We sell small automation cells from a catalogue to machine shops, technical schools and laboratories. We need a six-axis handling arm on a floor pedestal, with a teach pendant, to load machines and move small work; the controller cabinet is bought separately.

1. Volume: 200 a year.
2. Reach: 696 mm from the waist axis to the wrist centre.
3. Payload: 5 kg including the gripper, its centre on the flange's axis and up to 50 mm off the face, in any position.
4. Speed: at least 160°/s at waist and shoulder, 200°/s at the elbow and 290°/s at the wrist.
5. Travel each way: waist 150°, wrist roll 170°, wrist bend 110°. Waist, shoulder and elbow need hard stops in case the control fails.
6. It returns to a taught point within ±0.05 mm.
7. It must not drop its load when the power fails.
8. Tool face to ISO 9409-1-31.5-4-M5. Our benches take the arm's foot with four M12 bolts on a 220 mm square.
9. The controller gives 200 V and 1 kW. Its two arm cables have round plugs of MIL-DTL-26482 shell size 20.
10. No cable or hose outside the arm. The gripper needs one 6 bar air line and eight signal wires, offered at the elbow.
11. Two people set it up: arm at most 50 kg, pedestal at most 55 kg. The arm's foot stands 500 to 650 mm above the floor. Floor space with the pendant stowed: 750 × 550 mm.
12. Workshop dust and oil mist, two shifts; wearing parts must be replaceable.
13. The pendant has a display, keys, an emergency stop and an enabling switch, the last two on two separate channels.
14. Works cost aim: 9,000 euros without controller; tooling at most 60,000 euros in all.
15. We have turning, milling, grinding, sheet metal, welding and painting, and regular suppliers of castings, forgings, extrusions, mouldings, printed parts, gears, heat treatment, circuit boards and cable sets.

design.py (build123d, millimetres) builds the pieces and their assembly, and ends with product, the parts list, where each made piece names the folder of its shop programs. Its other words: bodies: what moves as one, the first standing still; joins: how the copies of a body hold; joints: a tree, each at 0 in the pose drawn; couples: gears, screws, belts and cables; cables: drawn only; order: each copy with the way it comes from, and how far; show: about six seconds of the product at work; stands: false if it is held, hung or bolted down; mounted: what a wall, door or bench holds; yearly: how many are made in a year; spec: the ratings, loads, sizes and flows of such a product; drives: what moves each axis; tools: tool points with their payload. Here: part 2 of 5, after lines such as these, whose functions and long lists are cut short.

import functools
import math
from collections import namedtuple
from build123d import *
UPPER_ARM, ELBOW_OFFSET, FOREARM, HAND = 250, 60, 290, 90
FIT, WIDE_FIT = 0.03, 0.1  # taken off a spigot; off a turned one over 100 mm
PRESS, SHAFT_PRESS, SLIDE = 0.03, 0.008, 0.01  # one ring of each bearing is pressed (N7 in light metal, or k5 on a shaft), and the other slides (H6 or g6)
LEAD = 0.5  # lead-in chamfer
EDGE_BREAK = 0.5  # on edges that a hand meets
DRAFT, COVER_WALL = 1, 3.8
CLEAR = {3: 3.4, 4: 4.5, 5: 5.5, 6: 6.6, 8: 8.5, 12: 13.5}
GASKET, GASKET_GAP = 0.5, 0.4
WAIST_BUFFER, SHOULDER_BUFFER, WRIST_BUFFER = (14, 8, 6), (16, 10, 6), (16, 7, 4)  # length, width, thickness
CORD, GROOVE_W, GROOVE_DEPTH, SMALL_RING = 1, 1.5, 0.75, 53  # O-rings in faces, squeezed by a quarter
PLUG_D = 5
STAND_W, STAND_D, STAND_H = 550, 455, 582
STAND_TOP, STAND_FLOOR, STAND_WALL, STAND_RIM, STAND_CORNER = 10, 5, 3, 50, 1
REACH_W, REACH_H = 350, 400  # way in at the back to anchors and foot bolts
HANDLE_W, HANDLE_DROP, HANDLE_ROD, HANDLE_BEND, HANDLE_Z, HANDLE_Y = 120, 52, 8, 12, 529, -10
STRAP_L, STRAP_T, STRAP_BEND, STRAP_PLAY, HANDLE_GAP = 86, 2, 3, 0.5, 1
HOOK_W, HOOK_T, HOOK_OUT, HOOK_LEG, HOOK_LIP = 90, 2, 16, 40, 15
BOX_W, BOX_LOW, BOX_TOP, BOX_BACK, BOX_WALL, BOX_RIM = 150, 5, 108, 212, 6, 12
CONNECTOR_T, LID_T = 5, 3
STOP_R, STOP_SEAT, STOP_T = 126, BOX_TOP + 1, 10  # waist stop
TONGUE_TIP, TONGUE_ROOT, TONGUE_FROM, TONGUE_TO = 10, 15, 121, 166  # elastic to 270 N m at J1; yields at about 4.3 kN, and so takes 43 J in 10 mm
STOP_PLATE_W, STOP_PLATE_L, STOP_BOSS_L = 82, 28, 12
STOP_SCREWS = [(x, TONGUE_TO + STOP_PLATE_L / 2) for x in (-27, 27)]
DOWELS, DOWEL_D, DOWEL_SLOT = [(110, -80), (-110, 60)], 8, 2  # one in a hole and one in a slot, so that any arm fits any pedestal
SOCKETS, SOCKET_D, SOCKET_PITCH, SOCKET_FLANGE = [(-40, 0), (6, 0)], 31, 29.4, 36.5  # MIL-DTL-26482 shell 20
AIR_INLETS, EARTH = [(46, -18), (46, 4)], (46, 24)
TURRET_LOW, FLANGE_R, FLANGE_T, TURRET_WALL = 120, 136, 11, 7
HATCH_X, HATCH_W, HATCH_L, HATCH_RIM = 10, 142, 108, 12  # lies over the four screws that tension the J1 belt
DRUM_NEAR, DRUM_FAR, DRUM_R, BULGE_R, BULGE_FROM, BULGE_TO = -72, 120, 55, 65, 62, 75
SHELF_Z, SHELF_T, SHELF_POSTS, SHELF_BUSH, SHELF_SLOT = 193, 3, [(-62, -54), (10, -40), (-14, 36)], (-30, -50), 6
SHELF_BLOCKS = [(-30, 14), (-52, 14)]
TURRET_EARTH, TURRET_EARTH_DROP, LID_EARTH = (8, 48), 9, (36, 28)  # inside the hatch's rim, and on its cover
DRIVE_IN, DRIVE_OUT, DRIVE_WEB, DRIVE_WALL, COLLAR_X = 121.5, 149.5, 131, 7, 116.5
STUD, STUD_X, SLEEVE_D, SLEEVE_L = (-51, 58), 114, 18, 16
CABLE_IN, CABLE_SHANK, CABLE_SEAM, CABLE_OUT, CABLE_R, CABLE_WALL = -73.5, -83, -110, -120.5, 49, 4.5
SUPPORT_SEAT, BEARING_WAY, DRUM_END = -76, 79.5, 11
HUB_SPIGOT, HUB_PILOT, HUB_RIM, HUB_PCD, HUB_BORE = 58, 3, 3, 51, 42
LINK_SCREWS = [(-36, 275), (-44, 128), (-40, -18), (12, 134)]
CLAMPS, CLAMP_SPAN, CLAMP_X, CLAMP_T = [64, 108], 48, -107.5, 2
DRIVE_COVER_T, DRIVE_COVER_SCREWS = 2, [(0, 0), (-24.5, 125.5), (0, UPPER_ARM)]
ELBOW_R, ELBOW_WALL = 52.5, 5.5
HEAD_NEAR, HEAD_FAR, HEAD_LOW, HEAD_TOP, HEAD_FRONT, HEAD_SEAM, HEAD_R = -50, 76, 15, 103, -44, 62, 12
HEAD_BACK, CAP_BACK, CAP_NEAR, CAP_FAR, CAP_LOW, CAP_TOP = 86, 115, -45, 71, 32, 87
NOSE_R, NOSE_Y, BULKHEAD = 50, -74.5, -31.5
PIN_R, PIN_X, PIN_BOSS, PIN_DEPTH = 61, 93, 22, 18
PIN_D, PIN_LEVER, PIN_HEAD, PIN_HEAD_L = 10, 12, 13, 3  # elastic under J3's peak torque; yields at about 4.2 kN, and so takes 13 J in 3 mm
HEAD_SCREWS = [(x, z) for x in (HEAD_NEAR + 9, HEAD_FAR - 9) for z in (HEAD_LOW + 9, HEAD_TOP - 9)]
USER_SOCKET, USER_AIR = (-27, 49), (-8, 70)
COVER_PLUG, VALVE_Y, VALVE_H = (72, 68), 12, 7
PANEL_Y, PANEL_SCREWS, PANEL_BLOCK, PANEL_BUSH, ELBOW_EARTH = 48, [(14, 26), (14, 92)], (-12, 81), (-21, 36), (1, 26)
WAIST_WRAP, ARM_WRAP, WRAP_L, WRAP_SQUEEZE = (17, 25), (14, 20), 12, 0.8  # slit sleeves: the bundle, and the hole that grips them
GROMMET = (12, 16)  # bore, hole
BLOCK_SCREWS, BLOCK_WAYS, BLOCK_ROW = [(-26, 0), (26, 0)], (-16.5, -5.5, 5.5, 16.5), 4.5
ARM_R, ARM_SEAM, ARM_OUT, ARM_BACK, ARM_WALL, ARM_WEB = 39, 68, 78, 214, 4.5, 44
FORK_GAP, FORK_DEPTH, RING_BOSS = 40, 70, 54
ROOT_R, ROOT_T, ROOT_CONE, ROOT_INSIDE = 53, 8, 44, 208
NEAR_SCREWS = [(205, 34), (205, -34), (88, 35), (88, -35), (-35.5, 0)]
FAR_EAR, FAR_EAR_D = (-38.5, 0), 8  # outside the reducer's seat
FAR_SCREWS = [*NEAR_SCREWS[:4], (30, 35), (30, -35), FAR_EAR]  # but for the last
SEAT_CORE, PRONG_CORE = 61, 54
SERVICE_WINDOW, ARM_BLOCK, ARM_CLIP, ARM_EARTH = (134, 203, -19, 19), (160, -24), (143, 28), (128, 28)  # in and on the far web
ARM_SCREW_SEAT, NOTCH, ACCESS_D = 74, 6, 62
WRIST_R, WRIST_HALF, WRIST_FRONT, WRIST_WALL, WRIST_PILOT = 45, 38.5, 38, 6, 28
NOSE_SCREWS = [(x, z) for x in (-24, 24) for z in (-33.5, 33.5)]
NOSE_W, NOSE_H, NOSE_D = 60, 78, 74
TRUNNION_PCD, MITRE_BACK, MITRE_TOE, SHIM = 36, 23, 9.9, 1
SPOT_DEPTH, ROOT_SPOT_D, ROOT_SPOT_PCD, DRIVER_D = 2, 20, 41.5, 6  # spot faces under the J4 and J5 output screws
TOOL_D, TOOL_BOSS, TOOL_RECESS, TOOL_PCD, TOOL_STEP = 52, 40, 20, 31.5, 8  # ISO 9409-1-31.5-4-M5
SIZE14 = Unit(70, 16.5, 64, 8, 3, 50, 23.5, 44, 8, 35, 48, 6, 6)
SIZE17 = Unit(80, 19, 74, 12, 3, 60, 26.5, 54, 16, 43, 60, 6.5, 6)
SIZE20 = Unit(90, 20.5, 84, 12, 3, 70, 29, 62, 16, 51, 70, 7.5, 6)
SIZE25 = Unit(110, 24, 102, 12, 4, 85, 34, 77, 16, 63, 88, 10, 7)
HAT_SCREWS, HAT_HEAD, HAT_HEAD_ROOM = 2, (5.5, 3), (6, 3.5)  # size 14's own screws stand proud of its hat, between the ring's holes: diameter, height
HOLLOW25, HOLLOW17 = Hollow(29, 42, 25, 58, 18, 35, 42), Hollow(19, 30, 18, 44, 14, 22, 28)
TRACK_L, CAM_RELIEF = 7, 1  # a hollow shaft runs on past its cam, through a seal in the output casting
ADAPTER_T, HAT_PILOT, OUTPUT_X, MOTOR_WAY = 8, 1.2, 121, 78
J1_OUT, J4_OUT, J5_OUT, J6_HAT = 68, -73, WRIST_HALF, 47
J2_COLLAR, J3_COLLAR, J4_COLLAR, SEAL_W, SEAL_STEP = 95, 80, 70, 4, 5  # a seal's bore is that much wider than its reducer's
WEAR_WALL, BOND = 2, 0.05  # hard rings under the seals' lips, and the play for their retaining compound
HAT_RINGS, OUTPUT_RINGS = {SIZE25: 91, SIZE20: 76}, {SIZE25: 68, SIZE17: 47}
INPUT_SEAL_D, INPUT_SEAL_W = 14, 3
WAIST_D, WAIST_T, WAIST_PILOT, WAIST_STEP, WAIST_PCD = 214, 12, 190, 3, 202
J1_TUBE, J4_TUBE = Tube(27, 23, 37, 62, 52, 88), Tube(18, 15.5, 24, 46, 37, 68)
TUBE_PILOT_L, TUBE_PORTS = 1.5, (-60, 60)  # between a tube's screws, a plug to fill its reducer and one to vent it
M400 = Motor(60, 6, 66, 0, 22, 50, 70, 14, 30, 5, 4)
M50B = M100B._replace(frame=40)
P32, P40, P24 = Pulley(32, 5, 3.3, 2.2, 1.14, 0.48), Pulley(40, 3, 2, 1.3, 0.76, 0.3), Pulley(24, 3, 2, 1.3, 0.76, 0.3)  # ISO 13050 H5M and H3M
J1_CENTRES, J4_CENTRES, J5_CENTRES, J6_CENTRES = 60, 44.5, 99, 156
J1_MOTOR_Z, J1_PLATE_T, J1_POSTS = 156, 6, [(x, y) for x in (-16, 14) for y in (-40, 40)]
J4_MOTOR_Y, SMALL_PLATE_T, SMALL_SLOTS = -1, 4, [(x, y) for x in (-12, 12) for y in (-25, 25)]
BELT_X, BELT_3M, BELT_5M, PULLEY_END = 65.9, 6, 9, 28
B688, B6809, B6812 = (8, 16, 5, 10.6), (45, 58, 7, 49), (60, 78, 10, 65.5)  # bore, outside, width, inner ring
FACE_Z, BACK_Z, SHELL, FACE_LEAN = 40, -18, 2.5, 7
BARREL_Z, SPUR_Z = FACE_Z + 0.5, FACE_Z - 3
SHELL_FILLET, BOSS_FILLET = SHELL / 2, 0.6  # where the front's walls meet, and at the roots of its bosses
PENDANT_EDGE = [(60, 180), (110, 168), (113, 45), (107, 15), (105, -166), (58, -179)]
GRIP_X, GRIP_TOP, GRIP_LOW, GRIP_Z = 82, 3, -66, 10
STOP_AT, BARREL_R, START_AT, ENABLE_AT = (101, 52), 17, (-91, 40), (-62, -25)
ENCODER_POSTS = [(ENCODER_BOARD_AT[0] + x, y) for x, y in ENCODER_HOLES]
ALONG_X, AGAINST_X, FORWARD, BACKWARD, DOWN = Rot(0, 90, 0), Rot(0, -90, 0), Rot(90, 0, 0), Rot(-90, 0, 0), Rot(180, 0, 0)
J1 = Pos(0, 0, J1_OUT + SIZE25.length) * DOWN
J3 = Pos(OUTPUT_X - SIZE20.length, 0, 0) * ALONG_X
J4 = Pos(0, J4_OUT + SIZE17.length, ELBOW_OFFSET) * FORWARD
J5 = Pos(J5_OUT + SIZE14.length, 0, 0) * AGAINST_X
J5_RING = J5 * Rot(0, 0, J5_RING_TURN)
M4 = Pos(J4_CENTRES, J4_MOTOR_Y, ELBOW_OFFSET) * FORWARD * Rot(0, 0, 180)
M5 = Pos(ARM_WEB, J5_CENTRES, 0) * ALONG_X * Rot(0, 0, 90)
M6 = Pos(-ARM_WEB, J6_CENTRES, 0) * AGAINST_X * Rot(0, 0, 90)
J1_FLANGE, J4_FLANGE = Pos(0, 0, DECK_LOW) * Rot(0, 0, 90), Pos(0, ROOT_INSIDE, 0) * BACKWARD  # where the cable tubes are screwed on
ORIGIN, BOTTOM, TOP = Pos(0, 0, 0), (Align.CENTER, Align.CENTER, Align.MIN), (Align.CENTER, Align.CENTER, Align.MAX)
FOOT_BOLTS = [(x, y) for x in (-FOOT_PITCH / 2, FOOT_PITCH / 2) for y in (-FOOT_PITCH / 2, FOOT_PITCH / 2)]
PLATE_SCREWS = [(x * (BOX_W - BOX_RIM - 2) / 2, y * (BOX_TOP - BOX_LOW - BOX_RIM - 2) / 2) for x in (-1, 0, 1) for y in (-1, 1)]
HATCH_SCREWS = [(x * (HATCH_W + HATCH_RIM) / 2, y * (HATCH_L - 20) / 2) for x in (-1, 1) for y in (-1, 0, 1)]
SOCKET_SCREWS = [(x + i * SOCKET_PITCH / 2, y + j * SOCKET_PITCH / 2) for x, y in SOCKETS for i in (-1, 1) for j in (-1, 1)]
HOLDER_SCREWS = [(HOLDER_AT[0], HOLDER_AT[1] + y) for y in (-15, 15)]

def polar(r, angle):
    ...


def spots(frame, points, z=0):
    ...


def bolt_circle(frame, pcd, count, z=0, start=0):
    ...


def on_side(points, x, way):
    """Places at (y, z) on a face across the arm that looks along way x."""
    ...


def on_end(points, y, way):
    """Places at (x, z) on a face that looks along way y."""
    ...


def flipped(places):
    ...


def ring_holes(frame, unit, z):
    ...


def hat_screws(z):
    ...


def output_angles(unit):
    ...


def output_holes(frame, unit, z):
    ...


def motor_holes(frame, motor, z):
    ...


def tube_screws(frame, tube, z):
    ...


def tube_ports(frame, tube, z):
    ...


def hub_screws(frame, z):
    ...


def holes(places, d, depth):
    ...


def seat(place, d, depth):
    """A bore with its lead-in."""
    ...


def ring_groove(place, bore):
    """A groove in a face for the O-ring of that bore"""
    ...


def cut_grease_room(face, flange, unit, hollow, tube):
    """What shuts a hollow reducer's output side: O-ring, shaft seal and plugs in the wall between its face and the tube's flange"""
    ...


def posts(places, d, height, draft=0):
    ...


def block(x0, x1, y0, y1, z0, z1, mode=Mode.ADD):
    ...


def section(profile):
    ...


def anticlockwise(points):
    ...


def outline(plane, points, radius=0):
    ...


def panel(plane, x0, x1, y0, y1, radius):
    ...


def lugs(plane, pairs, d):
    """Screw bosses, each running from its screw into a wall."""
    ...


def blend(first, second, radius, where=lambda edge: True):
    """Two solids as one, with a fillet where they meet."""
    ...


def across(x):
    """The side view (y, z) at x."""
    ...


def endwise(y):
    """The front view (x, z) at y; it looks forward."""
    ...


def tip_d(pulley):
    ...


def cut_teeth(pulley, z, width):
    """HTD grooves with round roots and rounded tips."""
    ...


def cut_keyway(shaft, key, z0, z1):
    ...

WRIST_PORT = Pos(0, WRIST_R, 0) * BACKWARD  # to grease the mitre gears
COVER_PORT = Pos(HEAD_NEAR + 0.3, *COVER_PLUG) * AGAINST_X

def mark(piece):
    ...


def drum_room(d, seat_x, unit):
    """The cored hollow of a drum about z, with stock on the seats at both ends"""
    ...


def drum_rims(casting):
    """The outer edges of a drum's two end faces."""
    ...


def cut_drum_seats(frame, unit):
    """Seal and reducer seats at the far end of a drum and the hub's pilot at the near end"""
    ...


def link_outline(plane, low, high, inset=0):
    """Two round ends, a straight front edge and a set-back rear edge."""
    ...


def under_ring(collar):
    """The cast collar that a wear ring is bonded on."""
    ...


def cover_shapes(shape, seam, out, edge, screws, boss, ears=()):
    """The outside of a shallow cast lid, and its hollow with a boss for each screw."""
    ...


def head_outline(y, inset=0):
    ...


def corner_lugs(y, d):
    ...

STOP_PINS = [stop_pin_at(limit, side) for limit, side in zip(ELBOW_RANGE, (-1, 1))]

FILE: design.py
@functools.cache
def elbow_outside():
    with BuildPart() as elbow:
        extrude(head_outline(HEAD_SEAM), HEAD_SEAM - HEAD_FRONT)
        fillet(elbow.faces().sort_by(Axis.Y)[0].edges(), 8)
        with Locations(Pos(DRUM_NEAR, 0, 0) * ALONG_X):
            Cylinder(ELBOW_R, DRUM_FAR - DRUM_NEAR, align=BOTTOM)
        fillet(elbow.edges(Select.NEW), 5)
        posts(on_end([(0, ELBOW_OFFSET)], NOSE_Y, -1), 2 * NOSE_R - 1, BULKHEAD - NOSE_Y + 4)
        fillet(elbow.edges(Select.NEW), 3)
        extrude(panel(Plane.XY.offset(HEAD_TOP - 1), -10, 10, VALVE_Y - 6, VALVE_Y + 6, 3), VALVE_H + 1, taper=3)  # seat for a valve block
        extrude(lugs(across(PIN_X), [(pin, Vector(pin) * 0.8) for pin in STOP_PINS], PIN_BOSS), HEAD_FAR - 5 - PIN_X)
    return elbow.part


@functools.cache
def elbow_room():
    """The drum's hollow and the room of the J4 drive"""
    seat_y = J4_OUT + SIZE17.length + ADAPTER_T
    with BuildPart() as room:
        with Locations(ALONG_X):
            add(drum_room(2 * (ELBOW_R - ELBOW_WALL), OUTPUT_X - SIZE20.length - ADAPTER_T, SIZE20))
        holes(on_end([(0, ELBOW_OFFSET)], BULKHEAD, 1), SIZE17.outer + 11, 40)
        with BuildPart():
            extrude(head_outline(HEAD_SEAM + 3, ELBOW_WALL - 0.5), HEAD_SEAM + 3 - BULKHEAD)
            extrude(corner_lugs(HEAD_SEAM + 3, 11), 19, mode=Mode.SUBTRACT)
        for side in (-1, 1):  # ledges for the J4 motor plate
            block(J4_CENTRES - 17, HEAD_FAR, BULKHEAD - 1, J4_MOTOR_Y - SMALL_PLATE_T, ELBOW_OFFSET + side * 21, ELBOW_OFFSET + side * 29, Mode.SUBTRACT)
        for (x, z), wall in zip([*PANEL_SCREWS, ELBOW_EARTH], (HEAD_LOW, HEAD_TOP, HEAD_LOW)):  # bosses for the harness panel and the earth lead
            extrude(lugs(endwise(PANEL_Y), [((x, z), (x, wall))], 10), 12, mode=Mode.SUBTRACT)
        posts(on_end([(0, ELBOW_OFFSET)], NOSE_Y - 3, -1), SIZE17.outer - 4, seat_y - 2 - NOSE_Y + 3)
        posts(on_end([(0, ELBOW_OFFSET)], seat_y - 3, -1), HOLLOW17.boss + 4, 12)
    return room.part


def make_elbow_housing():
    with BuildPart() as elbow:
        add(elbow_outside())
        chamfer([*drum_rims(elbow), *elbow.faces().sort_by(Axis.Y)[0].edges()], EDGE_BREAK)
        add(elbow_room(), mode=Mode.SUBTRACT)
        cut_drum_seats(J3, SIZE20)
        seat(Pos(0, NOSE_Y, ELBOW_OFFSET) * FORWARD, SIZE17.outer + SEAL_STEP, SEAL_W)
        seat(Pos(0, NOSE_Y + SEAL_W, ELBOW_OFFSET) * FORWARD, SIZE17.outer, J4_OUT + SIZE17.length + ADAPTER_T - NOSE_Y - SEAL_W)
        holes(on_end(PANEL_SCREWS, PANEL_Y, 1), 3, 9)
        holes(on_end([ELBOW_EARTH], PANEL_Y, 1), 4, 8)
        holes(on_side(STOP_PINS, PIN_X, 1), PIN_D, PIN_DEPTH)
        mark("Elbow housing")
        holes(ring_holes(J4, SIZE17, -ADAPTER_T), 3, 10)
        holes(flipped(spots(M4, SMALL_SLOTS, SMALL_PLATE_T)), 3, 9)
        holes(on_end(HEAD_SCREWS, HEAD_SEAM, 1), 4, 12)
    return elbow.part


def elbow_cover_body(wall):
    seam = HEAD_SEAM + GASKET_GAP
    with BuildPart(mode=Mode.PRIVATE) as body:
        extrude(head_outline(seam, wall), HEAD_BACK - wall - seam, dir=(0, 1, 0), taper=2)
        fillet(body.faces().sort_by(Axis.Y)[-1].edges(), 10 - wall)
        with BuildPart() as cap:
            extrude(panel(endwise(HEAD_BACK - 8 - wall), CAP_NEAR + wall, CAP_FAR - wall, CAP_LOW + wall, CAP_TOP - wall, 9 - wall), CAP_BACK - HEAD_BACK + 8, dir=(0, 1, 0), taper=DRAFT)
            fillet(cap.faces().sort_by(Axis.Y)[-1].edges(), 2 if wall else 4)
    return body.part


@functools.cache
def elbow_cover_hollow():
    with BuildPart() as hollow:
        add(elbow_cover_body(COVER_WALL))
        extrude(corner_lugs(HEAD_SEAM, 13), HEAD_BACK - HEAD_SEAM - 3, dir=(0, 1, 0), mode=Mode.SUBTRACT)
    return hollow.part


def make_elbow_cover():
    with BuildPart() as cover:
        add(elbow_cover_body(0))
        add(elbow_cover_hollow(), mode=Mode.SUBTRACT)
        holes(on_end(HEAD_SCREWS, HEAD_BACK, 1), 8, HEAD_BACK - HEAD_SEAM - 8)
        holes(on_end(HEAD_SCREWS, HEAD_BACK, 1), CLEAR[4], HEAD_BACK - HEAD_SEAM)
        holes(on_end([USER_SOCKET], CAP_BACK, 1), 12, 6)
        holes(on_end([USER_AIR], CAP_BACK, 1), 10, 6)
        holes([COVER_PORT * Pos(0, 0, 0.5)], PLUG_D, COVER_WALL + 2)
    return cover.part


# ======================================================================== Forearm and wrist
def arm_outline(plane, inset=0):
    r = ARM_R - inset
    with BuildSketch(plane, mode=Mode.PRIVATE) as sketch:
        with BuildLine():
            Polyline((0, -r), (ARM_BACK - inset, -r), (ARM_BACK - inset, r), (0, r))
            ThreePointArc((0, r), (-r, 0), (0, -r))
        make_face()
        fillet(sketch.vertices().group_by(Axis.X)[-1], 8 - inset)
    return sketch.sketch


J4_ON_ARM = Pos(0, FOREARM, -ELBOW_OFFSET) * J4
ARM_OUTPUT = FOREARM + J4_OUT
J4_COLLAR_L = ARM_OUTPUT - ARM_BACK + 3.5
ROOT_FACE = Pos(0, ROOT_INSIDE - SPOT_DEPTH, 0) * FORWARD
ROOT_SPOTS = spots(ROOT_FACE, [polar(ROOT_SPOT_PCD / 2, angle) for angle in output_angles(SIZE17)])
ARM_BLOCK_SEAT, CLIP_SEAT = (across(ARM_WEB).location * Pos(*place) for place in (ARM_BLOCK, ARM_CLIP))


@functools.cache
def forearm_outside():
    with BuildPart() as arm:
        extrude(arm_outline(across(0)), ARM_SEAM, both=True)
        with Locations(Pos(0, ARM_BACK, 0) * FORWARD):
            add(turned([(0, 0), (2 * ROOT_R, 0, 1), (2 * ROOT_R, ROOT_T), (2 * ARM_R - 2, ROOT_T + ROOT_CONE), (0, ROOT_T + ROOT_CONE)]))
        posts(on_side([FAR_EAR], ARM_SEAM, 1), FAR_EAR_D, 12)
        extrude(panel(Plane.XY, -FORK_GAP, FORK_GAP, -2 * ARM_R, FORK_DEPTH, 10.5), ROOT_R, both=True, mode=Mode.SUBTRACT)
    return arm.part


@functools.cache
def forearm_room():
    """Motor room, belt troughs and the windows between them"""
    inside = ARM_R - ARM_WALL
    with BuildPart() as room:
        for way, screws in ((-1, NEAR_SCREWS), (1, FAR_SCREWS)):
            with BuildPart():
                extrude(arm_outline(across(way * (ARM_SEAM + 3)), ARM_WALL), ARM_SEAM + 3 - ARM_WEB, dir=(-way, 0, 0))
                block(way * ARM_WEB, way * (ARM_WEB + 2), -ARM_R, FORK_DEPTH + 5, -ARM_R, ARM_R, Mode.SUBTRACT)
                holes(on_side([(0, 0)], way * RING_BOSS, way), 2 * ARM_R + 1, 20)
                block(way * ARM_WEB, way * (ARM_SEAM + 3), -ARM_R, 0, -ARM_R, ARM_R, Mode.SUBTRACT)
                holes(on_side(screws, way * (ARM_SEAM + 3), way), 9, ARM_SEAM + 3 - ARM_WEB)
                posts(on_side([(0, 0)], way * (ARM_SEAM + 3), way), SEAT_CORE, ARM_SEAM + 3 - (ARM_WEB + 3.5 if way > 0 else RING_BOSS))
                posts(on_side([(0, 0)], way * ARM_SEAM, way), PRONG_CORE, ARM_SEAM - FORK_GAP + 6)
        extrude(panel(across(0), FORK_DEPTH + 5, ROOT_INSIDE - SPOT_DEPTH, -inside, inside, 5), ARM_WEB - 5, both=True)
        with BuildPart():
            with Locations(Pos(0, ROOT_INSIDE - 2, 0) * FORWARD):
                add(turned([(0, 0), (2 * ROOT_R - 14, 0), (2 * inside - 2, ROOT_CONE - 4), (0, ROOT_CONE - 4)]))
            block(5 - ARM_WEB, ARM_WEB - 5, 0, ARM_BACK, -ROOT_R, ROOT_R, Mode.INTERSECT)
        for y, both in ((J5_CENTRES, True), (J6_CENTRES, False)):
            extrude(panel(across(0), y - 22, y + 29, -21.5, 21.5, 3), -ARM_WEB - 1, both=both)
        extrude(panel(across(0), *SERVICE_WINDOW, 3), ARM_WEB + 1)
        posts(on_end([(0, 0)], FORK_DEPTH - 3, -1), ACCESS_D - 4, 12)
    return room.part


def make_forearm():
    with BuildPart() as arm:
        add(forearm_outside())
        with Locations(Pos(0, ARM_BACK, 0) * BACKWARD):
            add(turned([(0, 0), (under_ring(J4_COLLAR), 0), (under_ring(J4_COLLAR), J4_COLLAR_L, LEAD), (0, J4_COLLAR_L)]))
        add(forearm_room(), mode=Mode.SUBTRACT)
        seat(Pos(0, ARM_OUTPUT + 3.5, 0) * BACKWARD, SIZE17.inner, 3.5)
        cut_grease_room(Pos(0, ARM_OUTPUT, 0) * BACKWARD, J4_FLANGE, SIZE17, HOLLOW17, J4_TUBE)
        holes([place * Pos(0, 0, 1) for place in ROOT_SPOTS], ROOT_SPOT_D, SPOT_DEPTH + 1)
        holes([ROOT_FACE], J4_TUBE.pilot + 5, SPOT_DEPTH)
        holes(output_holes(J4_ON_ARM, SIZE17, ARM_OUTPUT - ROOT_INSIDE), CLEAR[3], 10)
        holes(on_end([(0, 0)], FORK_DEPTH, -1), ACCESS_D, 6)
        seat(Pos(ARM_SEAM, 0, 0) * ALONG_X, SIZE14.outer, ARM_SEAM - J5_OUT - SIZE14.length + SIZE14.ring)
        # One bore through both prongs, in line with the reducer's seat; the wrist bearing floats in it, so that the reducer alone places the wrist
        seat(Pos(-RING_BOSS, 0, 0) * AGAINST_X, B6809[1] + SLIDE, 2 * RING_BOSS)
        holes(flipped(ring_holes(J5_RING, SIZE14, SIZE14.ring)), 3, 8)
        holes([*spots(ARM_BLOCK_SEAT, BLOCK_SCREWS), CLIP_SEAT], 3, 7)
        holes(on_side([ARM_EARTH], ARM_WEB, 1), 4, 7)
        holes(spots(M5, SMALL_SLOTS) + spots(M6, SMALL_SLOTS), 3, 7)
        holes(on_side(NEAR_SCREWS, -ARM_SEAM, -1) + on_side(FAR_SCREWS, ARM_SEAM, 1), 3, 9)
        mark("Forearm")
    return arm.part


@functools.cache
def arm_cover_shapes(way):
    screws, ears = (FAR_SCREWS, [(on_side([FAR_EAR], ARM_SCREW_SEAT, 1)[0], FAR_EAR_D - 0.3)]) if way > 0 else (NEAR_SCREWS, [])
    return cover_shapes(arm_outline, way * (ARM_SEAM + GASKET_GAP), way * ARM_OUT, 4.5, screws, 12, ears)


def screw_notches(screws):
    """From each screw out over the nearest edge."""
    return [[(y, z), (y, z + math.copysign(NOTCH + 2, z)) if z else (y - NOTCH - 2, z)] for y, z in screws]


def arm_cover(way):
    screws = FAR_SCREWS if way > 0 else NEAR_SCREWS
    with BuildPart() as cover:
        add(arm_cover_shapes(way)[0])
        add(arm_cover_shapes(way)[1], mode=Mode.SUBTRACT)
        extrude(lugs(across(way * ARM_SCREW_SEAT), screw_notches(screws), NOTCH), ARM_OUT - ARM_SCREW_SEAT, dir=(way, 0, 0), mode=Mode.SUBTRACT)
        holes(on_side(screws, way * ARM_OUT, way), CLEAR[3], ARM_OUT - ARM_SEAM)
    return cover.part


def make_near_forearm_cover():
    return arm_cover(-1)


def make_far_forearm_cover():
    return arm_cover(1)


def wrist_side(plane, inset=0):
    """A drum that runs out in the flat face for the nose."""
    r, corner = WRIST_R - inset, (inset - WRIST_FRONT, NOSE_H / 2 + 1 - inset * 2)
    touch = polar(r, math.degrees(math.atan2(corner[1], corner[0]) - math.acos(r / math.hypot(*corner))))
    with BuildSketch(plane, mode=Mode.PRIVATE) as sketch:
        with BuildLine():
            Polyline(touch, corner, (corner[0], -corner[1]), (touch[0], -touch[1]))
            ThreePointArc((touch[0], -touch[1]), (r, 0), touch)
        make_face()
    return sketch.sketch


@functools.cache
def wrist_outside():
    with BuildPart() as wrist:
        extrude(wrist_side(across(0)), WRIST_HALF, both=True)
        fillet([e for e in wrist.edges() if abs(e.center().X) > 1 and e.center().Y > 1 - WRIST_FRONT], 3)
    return wrist.part


@functools.cache
def wrist_room():
    """The mitre gears' room; a wall parts it from the J5 reducer's grease"""
    with BuildPart() as room:
        with BuildSketch(across(WRIST_WALL - WRIST_HALF)):
            Circle(WRIST_R - WRIST_WALL)
            with Locations((WRIST_WALL - WRIST_FRONT - 10, 0)):
                Rectangle(20, 2 * WRIST_R, mode=Mode.SUBTRACT)
        extrude(amount=2 * (WRIST_HALF - WRIST_WALL) - SPOT_DEPTH)
        posts([Pos(-WRIST_HALF - 4, 0, 0) * AGAINST_X], WRIST_PILOT - 4, 12)
        posts([Pos(0, -WRIST_FRONT - 3, 0) * FORWARD], WRIST_PILOT - 4, 12)
    return room.part


WRIST_CAP_SEAT = Pos(WRIST_HALF - CAM_RELIEF, 0, 0) * ALONG_X


def make_wrist_housing():
    near = Pos(-WRIST_HALF, 0, 0) * AGAINST_X
    with BuildPart() as wrist:
        add(wrist_outside())
        posts([Pos(WRIST_HALF + HAT_PILOT, 0, 0) * ALONG_X], SIZE14.inner + 6, 2)
        add(wrist_room(), mode=Mode.SUBTRACT)
        holes([Pos(WRIST_HALF + HAT_PILOT, 0, 0) * ALONG_X], SIZE14.inner, HAT_PILOT)
        holes([Pos(WRIST_HALF, 0, 0) * ALONG_X], SIZE14.cam + 3, CAM_RELIEF)
        seat(WRIST_CAP_SEAT, WRIST_PILOT, WRIST_HALF)  # the boring bar's way to the trunnion's bore, shut by a cap
        holes(output_holes(J5, SIZE14, WRIST_WALL + SPOT_DEPTH), DRIVER_D, SPOT_DEPTH)
        holes(output_holes(J5, SIZE14, WRIST_WALL), CLEAR[3], WRIST_WALL + 1)
        seat(near, WRIST_PILOT, WRIST_WALL + 1)
        holes(output_holes(J5, SIZE14, 2 * WRIST_HALF), DRIVER_D, WRIST_WALL + 1)  # a driver's way to the J5 screws
        holes(bolt_circle(near, TRUNNION_PCD, 4), 3, WRIST_WALL + 1)
        seat(Pos(0, -WRIST_FRONT, 0) * FORWARD, WRIST_PILOT, WRIST_WALL + 1)
        holes(on_end(NOSE_SCREWS, -WRIST_FRONT, -1), 4, 10)
        ring_groove(Pos(0, -WRIST_FRONT, 0) * FORWARD, SMALL_RING)
        holes([WRIST_PORT], PLUG_D, WRIST_WALL + 1)
        mark("Wrist housing")
    return wrist.part


def turned(profile):
    with BuildPart(mode=Mode.PRIVATE) as piece:
        revolve(section(profile), Axis.Z)
    return piece.part


# ======================================================================== Nose, tool flange, and the turned pieces inside
def blank_profile(d, t, bore):
    return [(bore, 0), (d, 0), (d, t), (bore, t)]


WAIST_LOW = TURRET_LOW - WAIST_T
WAIST_TOP, WAIST_SEAT = TURRET_LOW + WAIST_STEP, J1_OUT + SIZE25.length + ADAPTER_T
WAIST_PLATE = [(HOLLOW25.boss + 2, WAIST_SEAT), (SIZE25.outer, WAIST_SEAT), (SIZE25.outer, WAIST_LOW, LEAD), (WAIST_D, WAIST_LOW, LEAD), (WAIST_D, TURRET_LOW), (WAIST_PILOT - WIDE_FIT, TURRET_LOW), (WAIST_PILOT - WIDE_FIT, WAIST_TOP, LEAD), (HOLLOW25.boss + 2, WAIST_TOP, LEAD)]
POST_SPOTS = [(J1_CENTRES + x, y) for x, y in J1_POSTS]


def make_waist_plate():
    with BuildPart() as plate:
        revolve(section(WAIST_PLATE), Axis.Z)
        holes(bolt_circle(ORIGIN, WAIST_PCD, 12, TURRET_LOW), CLEAR[5], WAIST_T)
        holes(ring_holes(J1, SIZE25, -ADAPTER_T), 4, WAIST_TOP - WAIST_SEAT)
        holes(spots(ORIGIN, POST_SPOTS, WAIST_TOP), 4, WAIST_TOP - WAIST_LOW)
        holes(spots(ORIGIN, SHELF_POSTS, WAIST_TOP), 5, WAIST_TOP - WAIST_LOW)
    return plate.part


def adapter_profile(unit):
    """Its pilot in the reducer's hat and its bore for the motor are turned in one chucking; the rim stands clear of the drum."""
    rim, pilot = unit.outer - 0.3, unit.hat - SLIDE
    return [(M400.spigot, -ADAPTER_T, LEAD), (rim, -ADAPTER_T, LEAD), (rim, 0, 0.3), (pilot, 0), (pilot, HAT_PILOT, 0.3), (M400.spigot, HAT_PILOT, LEAD)]


MOTOR_SIDE = Pos(0, 0, -ADAPTER_T) * DOWN


def motor_adapter(unit):
    with BuildPart() as adapter:
        revolve(section(adapter_profile(unit)), Axis.Z)
        holes(ring_holes(ORIGIN, unit, 0), CLEAR[unit.screw], ADAPTER_T)
        holes(motor_holes(ORIGIN, M400, HAT_PILOT), 4, ADAPTER_T + HAT_PILOT)
        ring_groove(ORIGIN, HAT_RINGS[unit])
        ring_groove(MOTOR_SIDE, SMALL_RING)
    return adapter.part


def wear_ring_profile(collar, length):
    return [(collar - 2 * WEAR_WALL, 0, 0.3), (collar, 0, LEAD), (collar, length, LEAD), (collar - 2 * WEAR_WALL, length, 0.3)]


J2_WEAR_RING, J3_WEAR_RING = (wear_ring_profile(collar, DRIVE_IN - COLLAR_X) for collar in (J2_COLLAR, J3_COLLAR))
J4_WEAR_RING = wear_ring_profile(J4_COLLAR, J4_COLLAR_L)


def make_j2_wear_ring():
    return turned(J2_WEAR_RING)


def make_j3_wear_ring():
    return turned(J3_WEAR_RING)


def make_j4_wear_ring():
    return turned(J4_WEAR_RING)


def make_j2_motor_adapter():
    return motor_adapter(SIZE25)


def make_j3_motor_adapter():
    return motor_adapter(SIZE20)


# The hub slides through its bearing and is screwed to a drum's end. At the shoulder, its rim and a spacer place the bearing, and that the cable link; at the elbow the bearing floats.
HUB_NECK = SUPPORT_SEAT - B6812[2] - DRUM_NEAR
HUB_BACK, HUB_JOURNAL = HUB_NECK - HUB_RIM, B6812[0] - SLIDE
SUPPORT_HUB = [(HUB_BORE, HUB_BACK, 1), (B6812[3] - 0.5, HUB_BACK, 1), (B6812[3] - 0.5, HUB_NECK), (HUB_JOURNAL, HUB_NECK), (HUB_JOURNAL, -1, 0.3), (HUB_SPIGOT - FIT, -1), (HUB_SPIGOT - FIT, HUB_PILOT, LEAD), (HUB_BORE, HUB_PILOT, LEAD)]

SPACER_BORE, SPACER_D, SPACER_FACE = B6812[0] + 0.1, B6812[1] - 6, HUB_NECK + B6812[2] + 0.2  # it hangs in the link's bore until the hub picks it up
SUPPORT_SPACER = [(SPACER_BORE, SPACER_FACE, 0.3), (B6812[3] - 0.5, SPACER_FACE), (B6812[3] - 0.5, SPACER_FACE + 0.5), (SPACER_D, SPACER_FACE + 0.5), (SPACER_D, 0), (SPACER_BORE, 0)]


def make_support_spacer():
    return turned(SUPPORT_SPACER)

def make_support_hub():
    with BuildPart() as hub:
        revolve(section(SUPPORT_HUB), Axis.Z)
        holes(flipped(hub_screws(ORIGIN, HUB_BACK)), CLEAR[3], HUB_PILOT - HUB_BACK)
        holes(flipped(hub_screws(ORIGIN, HUB_BACK)), 6, HUB_RIM)
    return hub.part


def tube_profile(tube):
    pilot, sleeve = tube.pilot - 0.1, tube.outside - 0.1
    return [(tube.bore, -3, 1), (tube.flange, -3), (tube.flange, 0), (pilot, 0), (pilot, TUBE_PILOT_L, 0.3), (sleeve, TUBE_PILOT_L), (sleeve, tube.length, 0.3), (tube.bore, tube.length, 0.3)]


def cable_tube(tube):
    with BuildPart() as guide:
        revolve(section(tube_profile(tube)), Axis.Z)
        holes(tube_screws(ORIGIN, tube, -3), CLEAR[3], 3)
        holes(tube_ports(ORIGIN, tube, -3), CLEAR[PLUG_D], 3)
    return guide.part


def make_j1_cable_tube():
    return cable_tube(J1_TUBE)


def make_j4_cable_tube():
    return cable_tube(J4_TUBE)


# A motor pulley, measured from the motor's flange: hub diameter, hub start, flange start, teeth start, end, set screw
BIG_HUB, SMALL_HUB = (28, 7, 17, 18.5, 29.5, 5), (16, 9, 20.4, 21.4, PULLEY_END, 3)


def motor_pulley_profile(pulley, motor, hub):
    d, start, rim, teeth, end, _ = hub
    flange = round(tip_d(pulley)) + 4
    return [(motor.shaft, start, 0.3), (d, start, LEAD), (d, rim), (flange, rim), (flange, teeth), (tip_d(pulley), teeth), (tip_d(pulley), end), (motor.shaft, end, 0.3)]


def set_screw_place(hub):
    return Pos(0, hub[0] / 2, (hub[1] + hub[2]) / 2) * BACKWARD


def motor_pulley(pulley, motor, hub):
    with BuildPart() as wheel:
        revolve(section(motor_pulley_profile(pulley, motor, hub)), Axis.Z)
        cut_teeth(pulley, hub[4], hub[4] - hub[3])
        cut_keyway(motor.shaft, motor.key, hub[1], hub[4])
        holes([set_screw_place(hub)], hub[5], hub[0] / 2)
    return wheel.part


def make_j1_motor_pulley():
    return motor_pulley(P32, M400, BIG_HUB)


def make_motor_pulley():
    return motor_pulley(P24, M50B, SMALL_HUB)


# A pulley on a hollow input shaft, measured from the shaft's end: teeth start, end
J1_WHEEL, J4_WHEEL = (-0.5, 11), (-1, 7)


def hollow_pulley_profile(pulley, hollow, wheel):
    flange = round(tip_d(pulley)) + 4
    return [(hollow.bore, 0), (hollow.shaft, 0), (hollow.shaft, -3.5, 0.3), (flange, -3.5), (flange, wheel[0]), (tip_d(pulley), wheel[0]), (tip_d(pulley), wheel[1]), (hollow.bore, wheel[1], 0.3)]


def hollow_screws(frame, hollow, z):
    return bolt_circle(frame, (hollow.bore + hollow.shaft) / 2, 4, z, 45)


def hollow_pulley(pulley, hollow, wheel):
    with BuildPart() as piece:
        revolve(section(hollow_pulley_profile(pulley, hollow, wheel)), Axis.Z)
        cut_teeth(pulley, wheel[1], wheel[1] - wheel[0])
        holes(hollow_screws(ORIGIN, hollow, wheel[1]), CLEAR[3], wheel[1])
    return piece.part


def make_j1_reducer_pulley():
    return hollow_pulley(P32, HOLLOW25, J1_WHEEL)


def make_j4_reducer_pulley():
    return hollow_pulley(P40, HOLLOW17, J4_WHEEL)


POST = blank_profile(10, J1_MOTOR_Z - J1_PLATE_T - WAIST_TOP, CLEAR[4])
STOP_SLEEVE = blank_profile(SLEEVE_D, SLEEVE_L, CLEAR[8])
BEARING_SHIM = blank_profile(B688[3] - 0.2, SHIM, B688[0] + 0.1)  # ground to suit: with the end screws tight on their shafts, it sets the bearings' end play and the gears' backlash
WRIST_SPACER_BORE, WRIST_SPACER_D, WRIST_SPACER_L = B6809[0] + 0.1, 55, ARM_WEB - WRIST_HALF  # places the inner ring and shuts the driver's holes
WRIST_SPACER = [(WRIST_SPACER_BORE, 0), (WRIST_SPACER_D, 0), (WRIST_SPACER_D, WRIST_SPACER_L - 1), (B6809[3] - 0.5, WRIST_SPACER_L - 1), (B6809[3] - 0.5, WRIST_SPACER_L), (WRIST_SPACER_BORE, WRIST_SPACER_L)]
STOP_PIN = [(0, -PIN_DEPTH + 1), (PIN_D - 0.04, -PIN_DEPTH + 1, LEAD), (PIN_D - 0.04, PIN_LEVER), (PIN_HEAD, PIN_LEVER), (PIN_HEAD, PIN_LEVER + PIN_HEAD_L, LEAD), (0, PIN_LEVER + PIN_HEAD_L)]
CAM_BACK, CAM_FRONT, RETAINER_BOSS = 13, 23, 3  # size 14 wants its cam that far from the hat's face, within 0.2
RETAINER = [(CLEAR[3], -RETAINER_BOSS), (B688[0] - 0.2, -RETAINER_BOSS, 0.3), (B688[0] - 0.2, 0), (26, 0), (26, 0.8), (6.7, 0.8), (CLEAR[3], -0.85)]


def make_motor_post():
    return turned(POST)


def make_shoulder_stop_sleeve():
    return turned(STOP_SLEEVE)


def make_elbow_stop_pin():
    return turned(STOP_PIN)


def make_wrist_spacer():
    return turned(WRIST_SPACER)


def make_bearing_shim():
    return turned(BEARING_SHIM)


def make_shaft_retainer():
    return turned(RETAINER)


# Wrist shafts, in the frame of the reducer that they feed or face
HOUSING_T, SHAFT_END = 2.5, CAM_FRONT - RETAINER_BOSS
INNER_BEARING = CAM_BACK - SHIM - B688[2]
CROSS_APEX = J5_OUT + SIZE14.length
KEY_AT, KEY_W, KEY_L, KEY_SEAT = CAM_BACK + 3.2, 3, 6, 1.8  # DIN 6885, for the 3 H7 keyway in the cam of size 14
JOURNAL, FLAT = B688[0] + SHAFT_PRESS, 3.5


def pulley_shaft_profile(end):
    return [(0, -10.5), (tip_d(P24), -10.5), (tip_d(P24), -3.8), (26, -3.8), (26, -3), (B688[3] - 0.2, -3), (B688[3] - 0.2, -HOUSING_T), (JOURNAL, -HOUSING_T), (JOURNAL, end, LEAD), (0, end)]


J5_SHAFT, CROSS_SHAFT = pulley_shaft_profile(SHAFT_END), pulley_shaft_profile(CROSS_APEX - MITRE_TOE)
J6_SHAFT = [(0, MITRE_TOE - J6_HAT), (JOURNAL, MITRE_TOE - J6_HAT, LEAD), (JOURNAL, SHAFT_END, LEAD), (0, SHAFT_END)]


def keyseat_sketch():
    with BuildSketch(Plane.YZ.offset(B688[0] / 2 - KEY_SEAT), mode=Mode.PRIVATE) as keyseat:
        with Locations((0, KEY_AT)):
            SlotOverall(KEY_L, KEY_W, rotation=90)
    return keyseat.sketch


def cut_cam_end():
    extrude(keyseat_sketch(), KEY_W, mode=Mode.SUBTRACT)
    holes([Pos(0, 0, SHAFT_END)], 3, 9)


def make_j5_input_shaft():
    with BuildPart() as shaft:
        revolve(section(J5_SHAFT), Axis.Z)
        cut_teeth(P24, -3.8, 7)
        cut_cam_end()
    return shaft.part


def make_j6_cross_shaft():
    with BuildPart() as shaft:
        revolve(section(CROSS_SHAFT), Axis.Z)
        cut_teeth(P24, -3.8, 7)
        block(FLAT, 5, -4, 4, CROSS_APEX - MITRE_BACK + 1, CROSS_APEX, Mode.SUBTRACT)
        holes([Pos(0, 0, CROSS_APEX - MITRE_TOE)], 3, 9)
    return shaft.part


def make_j6_input_shaft():
    with BuildPart() as shaft:
        revolve(section(J6_SHAFT), Axis.Z)
        cut_cam_end()
        block(FLAT, 5, -4, 4, -J6_HAT, MITRE_BACK - J6_HAT - 1, Mode.SUBTRACT)
        holes([Pos(0, 0, MITRE_TOE - J6_HAT) * DOWN], 3, 9)
    return shaft.part


def bearing_bores(back, front):
    """Two sliding 688 seats with the shaft seal's bore between them, from the front face to the back one."""
    d, width = B688[1] + SLIDE, B688[2]
    return [(d, front, 0.3), (d, front - width), (INPUT_SEAL_D, front - width), (INPUT_SEAL_D, back + width), (d, back + width), (d, back, 0.3)]


HAT_SIDE = [(SIZE14.hat - FIT, 0), (SIZE14.hat - FIT, HAT_PILOT, 0.3), (24, HAT_PILOT), (24, CAM_BACK - SHIM, LEAD)]
J5_HOUSING = [(SIZE14.outer - FIT, -HOUSING_T, 0.3), (SIZE14.outer - FIT, 0, 0.3), *HAT_SIDE, *bearing_bores(-HOUSING_T, CAM_BACK - SHIM)]
NOSE_BACK, NOSE_T = MITRE_BACK + SHIM - J6_HAT, J6_HAT - WRIST_FRONT
NOSE_PLATE = [(WRIST_PILOT - FIT, NOSE_BACK, LEAD), (WRIST_PILOT - FIT, -NOSE_T), (93, -NOSE_T), (93, 0), *HAT_SIDE, *bearing_bores(NOSE_BACK, CAM_BACK - SHIM)]
TRUNNION_FACE, TRUNNION_END = CROSS_APEX - WRIST_HALF, CROSS_APEX - MITRE_BACK - SHIM
TRUNNION_SHOULDER = CROSS_APEX - ARM_WEB - B6809[2]
TRUNNION = [(24, -HOUSING_T, LEAD), (24, TRUNNION_SHOULDER - 2), (B6809[3] - 0.5, TRUNNION_SHOULDER - 2, LEAD), (B6809[3] - 0.5, TRUNNION_SHOULDER), (B6809[0] + SHAFT_PRESS, TRUNNION_SHOULDER), (B6809[0] + SHAFT_PRESS, TRUNNION_FACE, LEAD), (WRIST_PILOT - FIT, TRUNNION_FACE), (WRIST_PILOT - FIT, TRUNNION_END, LEAD), *bearing_bores(-HOUSING_T, TRUNNION_END)]


def trunnion_screws(frame, depth):
    return flipped(bolt_circle(frame, TRUNNION_PCD, 4, TRUNNION_SHOULDER - 2 + depth))


def make_j5_input_housing():
    with BuildPart() as housing:
        revolve(section(J5_HOUSING), Axis.Z)
        holes(ring_holes(ORIGIN, SIZE14, 0), CLEAR[3], HOUSING_T)
        with BuildSketch():  # notches for the heads of the reducer's own screws
            with PolarLocations(SIZE14.outer / 2, HAT_SCREWS):
                SlotCenterToCenter(SIZE14.outer - SIZE14.pcd, HAT_HEAD_ROOM[0])
        extrude(amount=-HOUSING_T, mode=Mode.SUBTRACT)
        ring_groove(ORIGIN, SMALL_RING)
    return housing.part


def make_wrist_trunnion():
    with BuildPart() as trunnion:
        revolve(section(TRUNNION), Axis.Z)
        holes(trunnion_screws(ORIGIN, 0), CLEAR[3], 15)
        holes(trunnion_screws(ORIGIN, 0), 6, 4)
    return trunnion.part


def nose_outline():
    with BuildSketch(Plane.XY.offset(NOSE_BACK), mode=Mode.PRIVATE) as sketch:
        RectangleRounded(NOSE_W, NOSE_H, 7)
        Circle(NOSE_D / 2)
        fillet([v for v in sketch.vertices() if 5 < abs(v.Y) < NOSE_H / 2 - 10], 12)
    return sketch.sketch


def make_nose_plate():
    with BuildPart() as plate:
        revolve(section(NOSE_PLATE), Axis.Z)
        extrude(nose_outline(), 50, mode=Mode.INTERSECT)
        holes(spots(ORIGIN, NOSE_SCREWS), CLEAR[4], NOSE_T)
        holes(ring_holes(ORIGIN, SIZE14, 0), 3, NOSE_T)
        holes(hat_screws(0), *HAT_HEAD_ROOM)  # for the heads of the reducer's own screws
        ring_groove(ORIGIN, SMALL_RING)
        mark("Nose plate")
    return plate.part


TOOL_L = HAND - J6_HAT - SIZE14.length
TOOL_RING = TOOL_L - TOOL_STEP
TOOL_FLANGE = [(0, 1), (SIZE14.cam + 3, 1), (SIZE14.cam + 3, 0), (SIZE14.inner, 0), (SIZE14.inner, -2, 0.3), (TOOL_D + 1, -2, 0.3), (TOOL_D + 1, TOOL_RING, LEAD), (TOOL_BOSS - FIT, TOOL_RING), (TOOL_BOSS - FIT, TOOL_L, LEAD), (TOOL_RECESS, TOOL_L, LEAD), (TOOL_RECESS, TOOL_L - 10), (6, TOOL_L - 10), (6, TOOL_L - 15), (0, TOOL_L - 15)]
TOOL_SEAT = 6.5


def tool_screws(frame, z):
    return output_holes(frame, SIZE14, z - SIZE14.length)


def make_tool_flange():
    with BuildPart() as flange:
        revolve(section(TOOL_FLANGE), Axis.Z)
        holes(bolt_circle(ORIGIN, TOOL_PCD, 4, TOOL_L, 45), 5, 11)
        holes([Pos(TOOL_PCD / 2, 0, TOOL_L)], 5, 7)  # dowel, 5 H7
        holes(tool_screws(ORIGIN, TOOL_L), 6, TOOL_L - TOOL_SEAT)
        holes(tool_screws(ORIGIN, TOOL_L), CLEAR[3], TOOL_L)
        mark("Tool flange")
    return flange.part


# ======================================================================== Sheet pieces
def top_blank():
    with BuildSketch(mode=Mode.PRIVATE) as blank:
        RectangleRounded(STAND_W, STAND_D, STAND_CORNER)
        with Locations(*FOOT_BOLTS):
            Circle(CLEAR[12] / 2, mode=Mode.SUBTRACT)
    return blank.sketch


def make_pedestal_top():
    with BuildPart() as top:
        extrude(top_blank(), STAND_TOP)
        chamfer(top.faces().sort_by(Axis.Z)[-1].outer_wire().edges(), EDGE_BREAK)
        holes(spots(ORIGIN, DOWELS, STAND_TOP), DOWEL_D - 2 * SLIDE, STAND_TOP)
    return top.part


ANCHORS = [(x * (STAND_W - STAND_RIM) / 2, y * (STAND_D - STAND_RIM) / 2) for x in (-1, 1) for y in (-1, 1)]
WALL_H = STAND_H - STAND_TOP - STAND_FLOOR


def make_pedestal_floor():
    with BuildPart() as floor:
        with BuildSketch():
            Rectangle(STAND_W, STAND_D)
            RectangleRounded(STAND_W - 2 * STAND_RIM, STAND_D - 2 * STAND_RIM, 20, mode=Mode.SUBTRACT)
        extrude(amount=STAND_FLOOR)
        holes(spots(ORIGIN, ANCHORS, STAND_FLOOR), CLEAR[12], STAND_FLOOR)  # anchor holes
    return floor.part


def wall_blank(opening=False):
    with BuildSketch(mode=Mode.PRIVATE) as blank:
        Rectangle(STAND_W, WALL_H)
        if opening:
            RectangleRounded(REACH_W, REACH_H, 40, mode=Mode.SUBTRACT)
    return blank.sketch


def break_open_edges(wall):
    """Chamfers a wall's two upright outer edges and both rims of its opening; its other edges lie in the welds."""
    outer, inner = wall.faces().filter_by(Plane.XY).sort_by(Axis.Z)
    rims = [e for rim in outer.inner_wires() + inner.inner_wires() for e in rim.edges()]
    chamfer([*outer.outer_wire().edges().filter_by(Axis.Y), *rims], EDGE_BREAK)


def make_pedestal_wall():
    with BuildPart() as wall:
        extrude(wall_blank(), STAND_WALL)
        break_open_edges(wall)
    return wall.part


def make_pedestal_back():
    with BuildPart() as back:
        extrude(wall_blank(opening=True), STAND_WALL)
        break_open_edges(back)
    return back.part


def make_pedestal_side():
    with BuildPart() as side:
        Box(STAND_D - 2 * STAND_WALL, WALL_H, STAND_WALL, align=BOTTOM)
    return side.part


def bent_strip(points, thickness, radius, width):
    """A strip along x, whose middle runs through (y, z) points with inside bends of that radius."""
    with BuildPart(mode=Mode.PRIVATE) as strip:
        with BuildSketch(Plane.YZ):
            with BuildLine():
                FilletPolyline(*points, radius=radius + thickness / 2)
            trace(line_width=thickness)
        extrude(amount=width / 2, both=True)
    return strip.part


STRAP_HALF = HANDLE_ROD / 2 + STRAP_PLAY + STRAP_T / 2
STRAP_H = HANDLE_ROD + 2 * STRAP_PLAY + STRAP_T / 2
STRAP_PATH = [(-STRAP_HALF, 0), (-STRAP_HALF, STRAP_H), (STRAP_HALF, STRAP_H), (STRAP_HALF, 0)]
HOOK_PATH = [(-HOOK_LEG, HOOK_T / 2), (-HOOK_T / 2, HOOK_T / 2), (-HOOK_T / 2, HOOK_OUT - HOOK_T / 2), (HOOK_LIP, HOOK_OUT - HOOK_T / 2)]


def make_handle_strap():
    with BuildPart() as strap:
        add(bent_strip(STRAP_PATH, STRAP_T, STRAP_BEND, STRAP_L))
    return strap.part


def make_handle():
    half, gap = HANDLE_W / 2, HANDLE_GAP / 2
    with BuildPart() as handle:
        with BuildLine() as path:
            FilletPolyline((gap, 0), (half, 0), (half, -HANDLE_DROP), (-half, -HANDLE_DROP), (-half, 0), (-gap, 0), radius=HANDLE_BEND)
        with BuildSketch(Plane.YZ.offset(gap)):
            Circle(HANDLE_ROD / 2)
        sweep(path=path.line)
    return handle.part


def make_pendant_hook():
    with BuildPart() as hook:
        add(bent_strip(HOOK_PATH, HOOK_T, HOOK_T, HOOK_W))
    return hook.part


def make_waist_stop():
    """A tongue that bends aside when the turret runs into it at speed, and is then renewed."""
    right = [(TONGUE_TIP / 2, TONGUE_FROM), (TONGUE_TIP / 2, TONGUE_FROM + WAIST_BUFFER[0]), (TONGUE_ROOT / 2, TONGUE_TO), (STOP_PLATE_W / 2, TONGUE_TO), (STOP_PLATE_W / 2, TONGUE_TO + STOP_PLATE_L)]
    with BuildPart() as stop:
        with BuildSketch() as sketch:
            Polygon(*anticlockwise([*right, *[(-x, y) for x, y in right[::-1]]]), align=None)
            fillet([v for v in sketch.vertices() if v.Y > TONGUE_TO - 1], 4)
        extrude(amount=STOP_T)
        holes(spots(ORIGIN, STOP_SCREWS, STOP_T), CLEAR[8], STOP_T)
    return stop.part


def make_connector_plate():
    with BuildPart() as plate:
        with BuildSketch():
            RectangleRounded(BOX_W - 2, BOX_TOP - BOX_LOW - 2, 5)
        extrude(amount=CONNECTOR_T)
        for points, d in ((PLATE_SCREWS, CLEAR[4]), (SOCKETS, SOCKET_D), (SOCKET_SCREWS, 3), (AIR_INLETS, 10), ([EARTH], 4)):
            holes(spots(ORIGIN, points, CONNECTOR_T), d, CONNECTOR_T)
    return plate.part


def make_turret_cover():
    with BuildPart() as cover:
        with BuildSketch():
            RectangleRounded(HATCH_W + 2 * HATCH_RIM, HATCH_L + 2 * HATCH_RIM, 16)
        extrude(amount=LID_T)
        for points, d in ((HATCH_SCREWS, CLEAR[4]), (ENCODER_POSTS, 4.2), (HOLDER_SCREWS, 3), ([LID_EARTH], 4)):
            holes(spots(ORIGIN, points, LID_T), d, LID_T)
    return cover.part


def drive_cover_blank():
    with BuildSketch(mode=Mode.PRIVATE) as blank:
        add(link_outline(Plane.XY, BULGE_R - 1, ELBOW_R, 5.5))
        with Locations(*DRIVE_COVER_SCREWS):
            Circle(CLEAR[4] / 2, mode=Mode.SUBTRACT)
    return blank.sketch


def make_drive_link_cover():
    with BuildPart() as cover:
        extrude(drive_cover_blank(), DRIVE_COVER_T, dir=(0, 0, 1))
        chamfer([e for face in cover.faces().filter_by(Plane.XY) for e in face.outer_wire().edges()], EDGE_BREAK)
    return cover.part


def make_j1_motor_plate():
    with BuildPart() as plate:
        with BuildSketch() as sketch:
            Rectangle(62, 94)
            with Locations((-J1_CENTRES, 0)):
                Circle(WAIST_PILOT / 2 - 2, mode=Mode.INTERSECT)
            fillet(sketch.vertices().group_by(Axis.X)[0], 4)
            Circle(M400.spigot / 2 + 0.2, mode=Mode.SUBTRACT)
            with Locations(*J1_POSTS):
                SlotOverall(8, CLEAR[4], mode=Mode.SUBTRACT)
        extrude(amount=J1_PLATE_T)
        holes(motor_holes(ORIGIN, M400, J1_PLATE_T), 4, J1_PLATE_T)
    return plate.part


def make_motor_plate():
    with BuildPart() as plate:
        with BuildSketch():
            RectangleRounded(44, 60, 7)
            Circle(M50B.spigot / 2 + 0.2, mode=Mode.SUBTRACT)
            with Locations(*SMALL_SLOTS):
                SlotOverall(7, CLEAR[3], mode=Mode.SUBTRACT)
        extrude(amount=SMALL_PLATE_T)
        holes(motor_holes(ORIGIN, M50B, SMALL_PLATE_T), 4, SMALL_PLATE_T)
    return plate.part


def make_harness_clamp():
    with BuildPart() as clamp:
        with BuildSketch():
            RectangleRounded(CLAMP_SPAN + 7.5, 12, 4)
        extrude(amount=CLAMP_T)
        holes(spots(ORIGIN, [(-CLAMP_SPAN / 2, 0), (CLAMP_SPAN / 2, 0)], CLAMP_T), CLEAR[3], CLAMP_T)
    return clamp.part


def from_behind(points):
    """The elbow's (x, z) as the harness panel's own x and y."""
    return [(-x, z) for x, z in points]


SHELF_SEATS, PANEL_SEAT = [Pos(*place, SHELF_T) * Rot(0, 0, -90) for place in SHELF_BLOCKS], Pos(*from_behind([PANEL_BLOCK])[0], SHELF_T) * Rot(0, 0, 180)


def block_screws(seats, z=0):
    return [place for frame in seats for place in spots(frame, BLOCK_SCREWS, z)]


def make_turret_harness_panel():
    """Grips the harness above the waist and before the shoulder, carries its plugs on top, and keeps it off the belt."""
    with BuildPart() as shelf:
        extrude(panel(Plane.XY, -72, 20, -66, 47, 14), SHELF_T)
        holes(block_screws(SHELF_SEATS), 3, SHELF_T)
        for points, d in (([(0, 0)], WAIST_WRAP[1]), ([SHELF_BUSH], ARM_WRAP[1]), (SHELF_POSTS, CLEAR[5])):
            holes(spots(ORIGIN, points, SHELF_T), d, SHELF_T)
        with Locations(SHELF_BUSH):  # the arm's leads are laid in from the edge
            block(-SHELF_SLOT / 2, SHELF_SLOT / 2, -ARM_WRAP[1], 0, 0, SHELF_T, Mode.SUBTRACT)
    return shelf.part


def make_elbow_harness_panel():
    """Grips the harness behind the elbow, guides it into J4, and carries its plugs on the cover's side."""
    with BuildPart() as sheet:
        edge = [(-35, 21.5), (-7, 21.5), (-7, 33), (8, 33), (8, 21.5), (19, 21.5), (19, 32), (13, 38), (13, 69), (19, 75), (19, 96.5), (-35, 96.5), (-35, 86), (-42, 86), (-42, 76), (-27, 73), (-27, 52), (-35, 46)]
        extrude(outline(Plane.XY, from_behind(edge), 2), SHELF_T, dir=(0, 0, 1))
        holes(block_screws([PANEL_SEAT]), 3, SHELF_T)
        for points, d in (([PANEL_BUSH], ARM_WRAP[1]), ([(0, ELBOW_OFFSET)], GROMMET[1]), (PANEL_SCREWS, CLEAR[3])):
            holes(spots(ORIGIN, from_behind(points), SHELF_T), d, SHELF_T)
    return sheet.part


def gasket(outer, inner, screws, d):
    """A flat seal between two outlines, with an eye at each screw"""
    with BuildPart() as seal:
        with BuildSketch():
            add(outer)
            add(inner, mode=Mode.SUBTRACT)
            with Locations(*screws):
                Circle(d / 2 + 2)
            add(outer, mode=Mode.INTERSECT)
            with Locations(*screws):
                Circle(d / 2, mode=Mode.SUBTRACT)
        extrude(amount=GASKET, dir=(0, 0, 1))
    return seal.part


def centred(w, h, radius):
    return panel(Plane.XY, -w / 2, w / 2, -h / 2, h / 2, radius)


def make_connector_gasket():
    w, h = BOX_W, BOX_TOP - BOX_LOW
    return gasket(centred(w - 2, h - 2, 5), centred(w - 2 * BOX_RIM, h - 2 * BOX_RIM, 8), PLATE_SCREWS, CLEAR[4])


def make_turret_gasket():
    return gasket(centred(HATCH_W + 2 * HATCH_RIM, HATCH_L + 2 * HATCH_RIM, 16), centred(HATCH_W, HATCH_L, 10), HATCH_SCREWS, CLEAR[4])


def make_link_gasket():
    return gasket(link_outline(Plane.XY, CABLE_R, CABLE_R), link_outline(Plane.XY, CABLE_R, CABLE_R, CABLE_WALL), LINK_SCREWS, CLEAR[4])


def make_elbow_gasket():
    rim = [panel(Plane.XY, HEAD_NEAR + k, HEAD_FAR - k, HEAD_LOW + k, HEAD_TOP - k, HEAD_R - k) for k in (0, 5)]
    return gasket(*rim, HEAD_SCREWS, CLEAR[4])


def make_near_forearm_gasket():
    return gasket(arm_outline(Plane.XY), arm_outline(Plane.XY, ARM_WALL), NEAR_SCREWS, CLEAR[3])


def make_far_forearm_gasket():
    with BuildSketch() as rim:
        add(arm_outline(Plane.XY))
        with Locations(FAR_EAR):
            Circle(FAR_EAR_D / 2)
    return gasket(rim.sketch, arm_outline(Plane.XY, 4), FAR_SCREWS, CLEAR[3])


# ======================================================================== Pendant
def pendant_outline(z, inset=0):
    right = PENDANT_EDGE
    with BuildSketch(Plane.XY.offset(z), mode=Mode.PRIVATE) as sketch:
        Polygon(*anticlockwise([*right, *[(-x, y) for x, y in right[::-1]]]), align=None)
        fillet([v for v in sketch.vertices() if abs(v.X) > 90 and abs(v.Y) > 150], 18)
        fillet([v for v in sketch.vertices() if 50 < abs(v.X) < 65], 150)
        if inset:
            offset(amount=-inset)
    return sketch.sketch


def front_body(wall):
    """The front shell's slab with its two grips, or with a wall the hollow in it."""
    height = FACE_Z - wall
    with BuildPart(mode=Mode.PRIVATE) as body:
        extrude(pendant_outline(0, wall), height, dir=(0, 0, 1), taper=FACE_LEAN)
        fillet(body.faces().sort_by(Axis.Z)[-1].edges(), 4 - wall)
        for way in (-1, 1):  # grips
            deep, rim = way * (GRIP_X - 1.3 * wall), way * (PENDANT_EDGE[3][0] - 1.3 * wall)
            mouth = outline(Plane.XY.offset(FACE_Z + 0.5), [(deep, GRIP_TOP + wall / 2), (deep, GRIP_LOW - wall / 2), (rim + way * 4, GRIP_LOW - 46 - wall / 2), (rim + way * 4, GRIP_TOP + 32 + wall / 2)])
            root = outline(Plane.XY.offset(GRIP_Z), [(rim, GRIP_TOP - 12 + wall / 2), (rim, GRIP_LOW - wall / 2), (rim + way * 4, GRIP_LOW - 2 - wall / 2), (rim + way * 4, GRIP_TOP - 10 + wall / 2)])
            loft([root, mouth], ruled=True, mode=Mode.SUBTRACT)
            if wall:
                fillet(body.edges(Select.NEW), SHELL_FILLET)
    return body.part


def front_outside():
    with BuildPart(mode=Mode.PRIVATE) as barrel:
        posts([Pos(*STOP_AT, FACE_Z + SHELL)], 2 * BARREL_R, FACE_Z + SHELL, 1.5)
    with BuildPart(mode=Mode.PRIVATE) as spur:
        extrude(spur_outline(0, 0), SPUR_Z, dir=(0, 0, 1), taper=1.5)
    with BuildPart(mode=Mode.PRIVATE) as outside:
        add(blend(blend(front_body(0), barrel.part, SHELL_FILLET), spur.part, SHELL_FILLET))
        split(bisect_by=Plane.XY.offset(BARREL_Z), keep=Keep.BOTTOM)
    return outside.part


def front_hollow():
    """The front shell's hollow, with all its corners rounded"""
    with BuildPart(mode=Mode.PRIVATE) as hollow:
        add(front_body(SHELL))
        with BuildPart() as barrel:
            posts([Pos(*STOP_AT, BARREL_Z - SHELL)], 2 * (BARREL_R - SHELL), BARREL_Z - SHELL, 1.5)
            fillet(barrel.edges().sort_by(Axis.Z)[-1], SHELL_FILLET)
        with BuildPart() as spur:
            extrude(spur_outline(0, SHELL), SPUR_Z - SHELL, dir=(0, 0, 1), taper=1.5)
            fillet([e for e in spur.edges() if e.center().Z > 1], SHELL_FILLET)
    return hollow.part
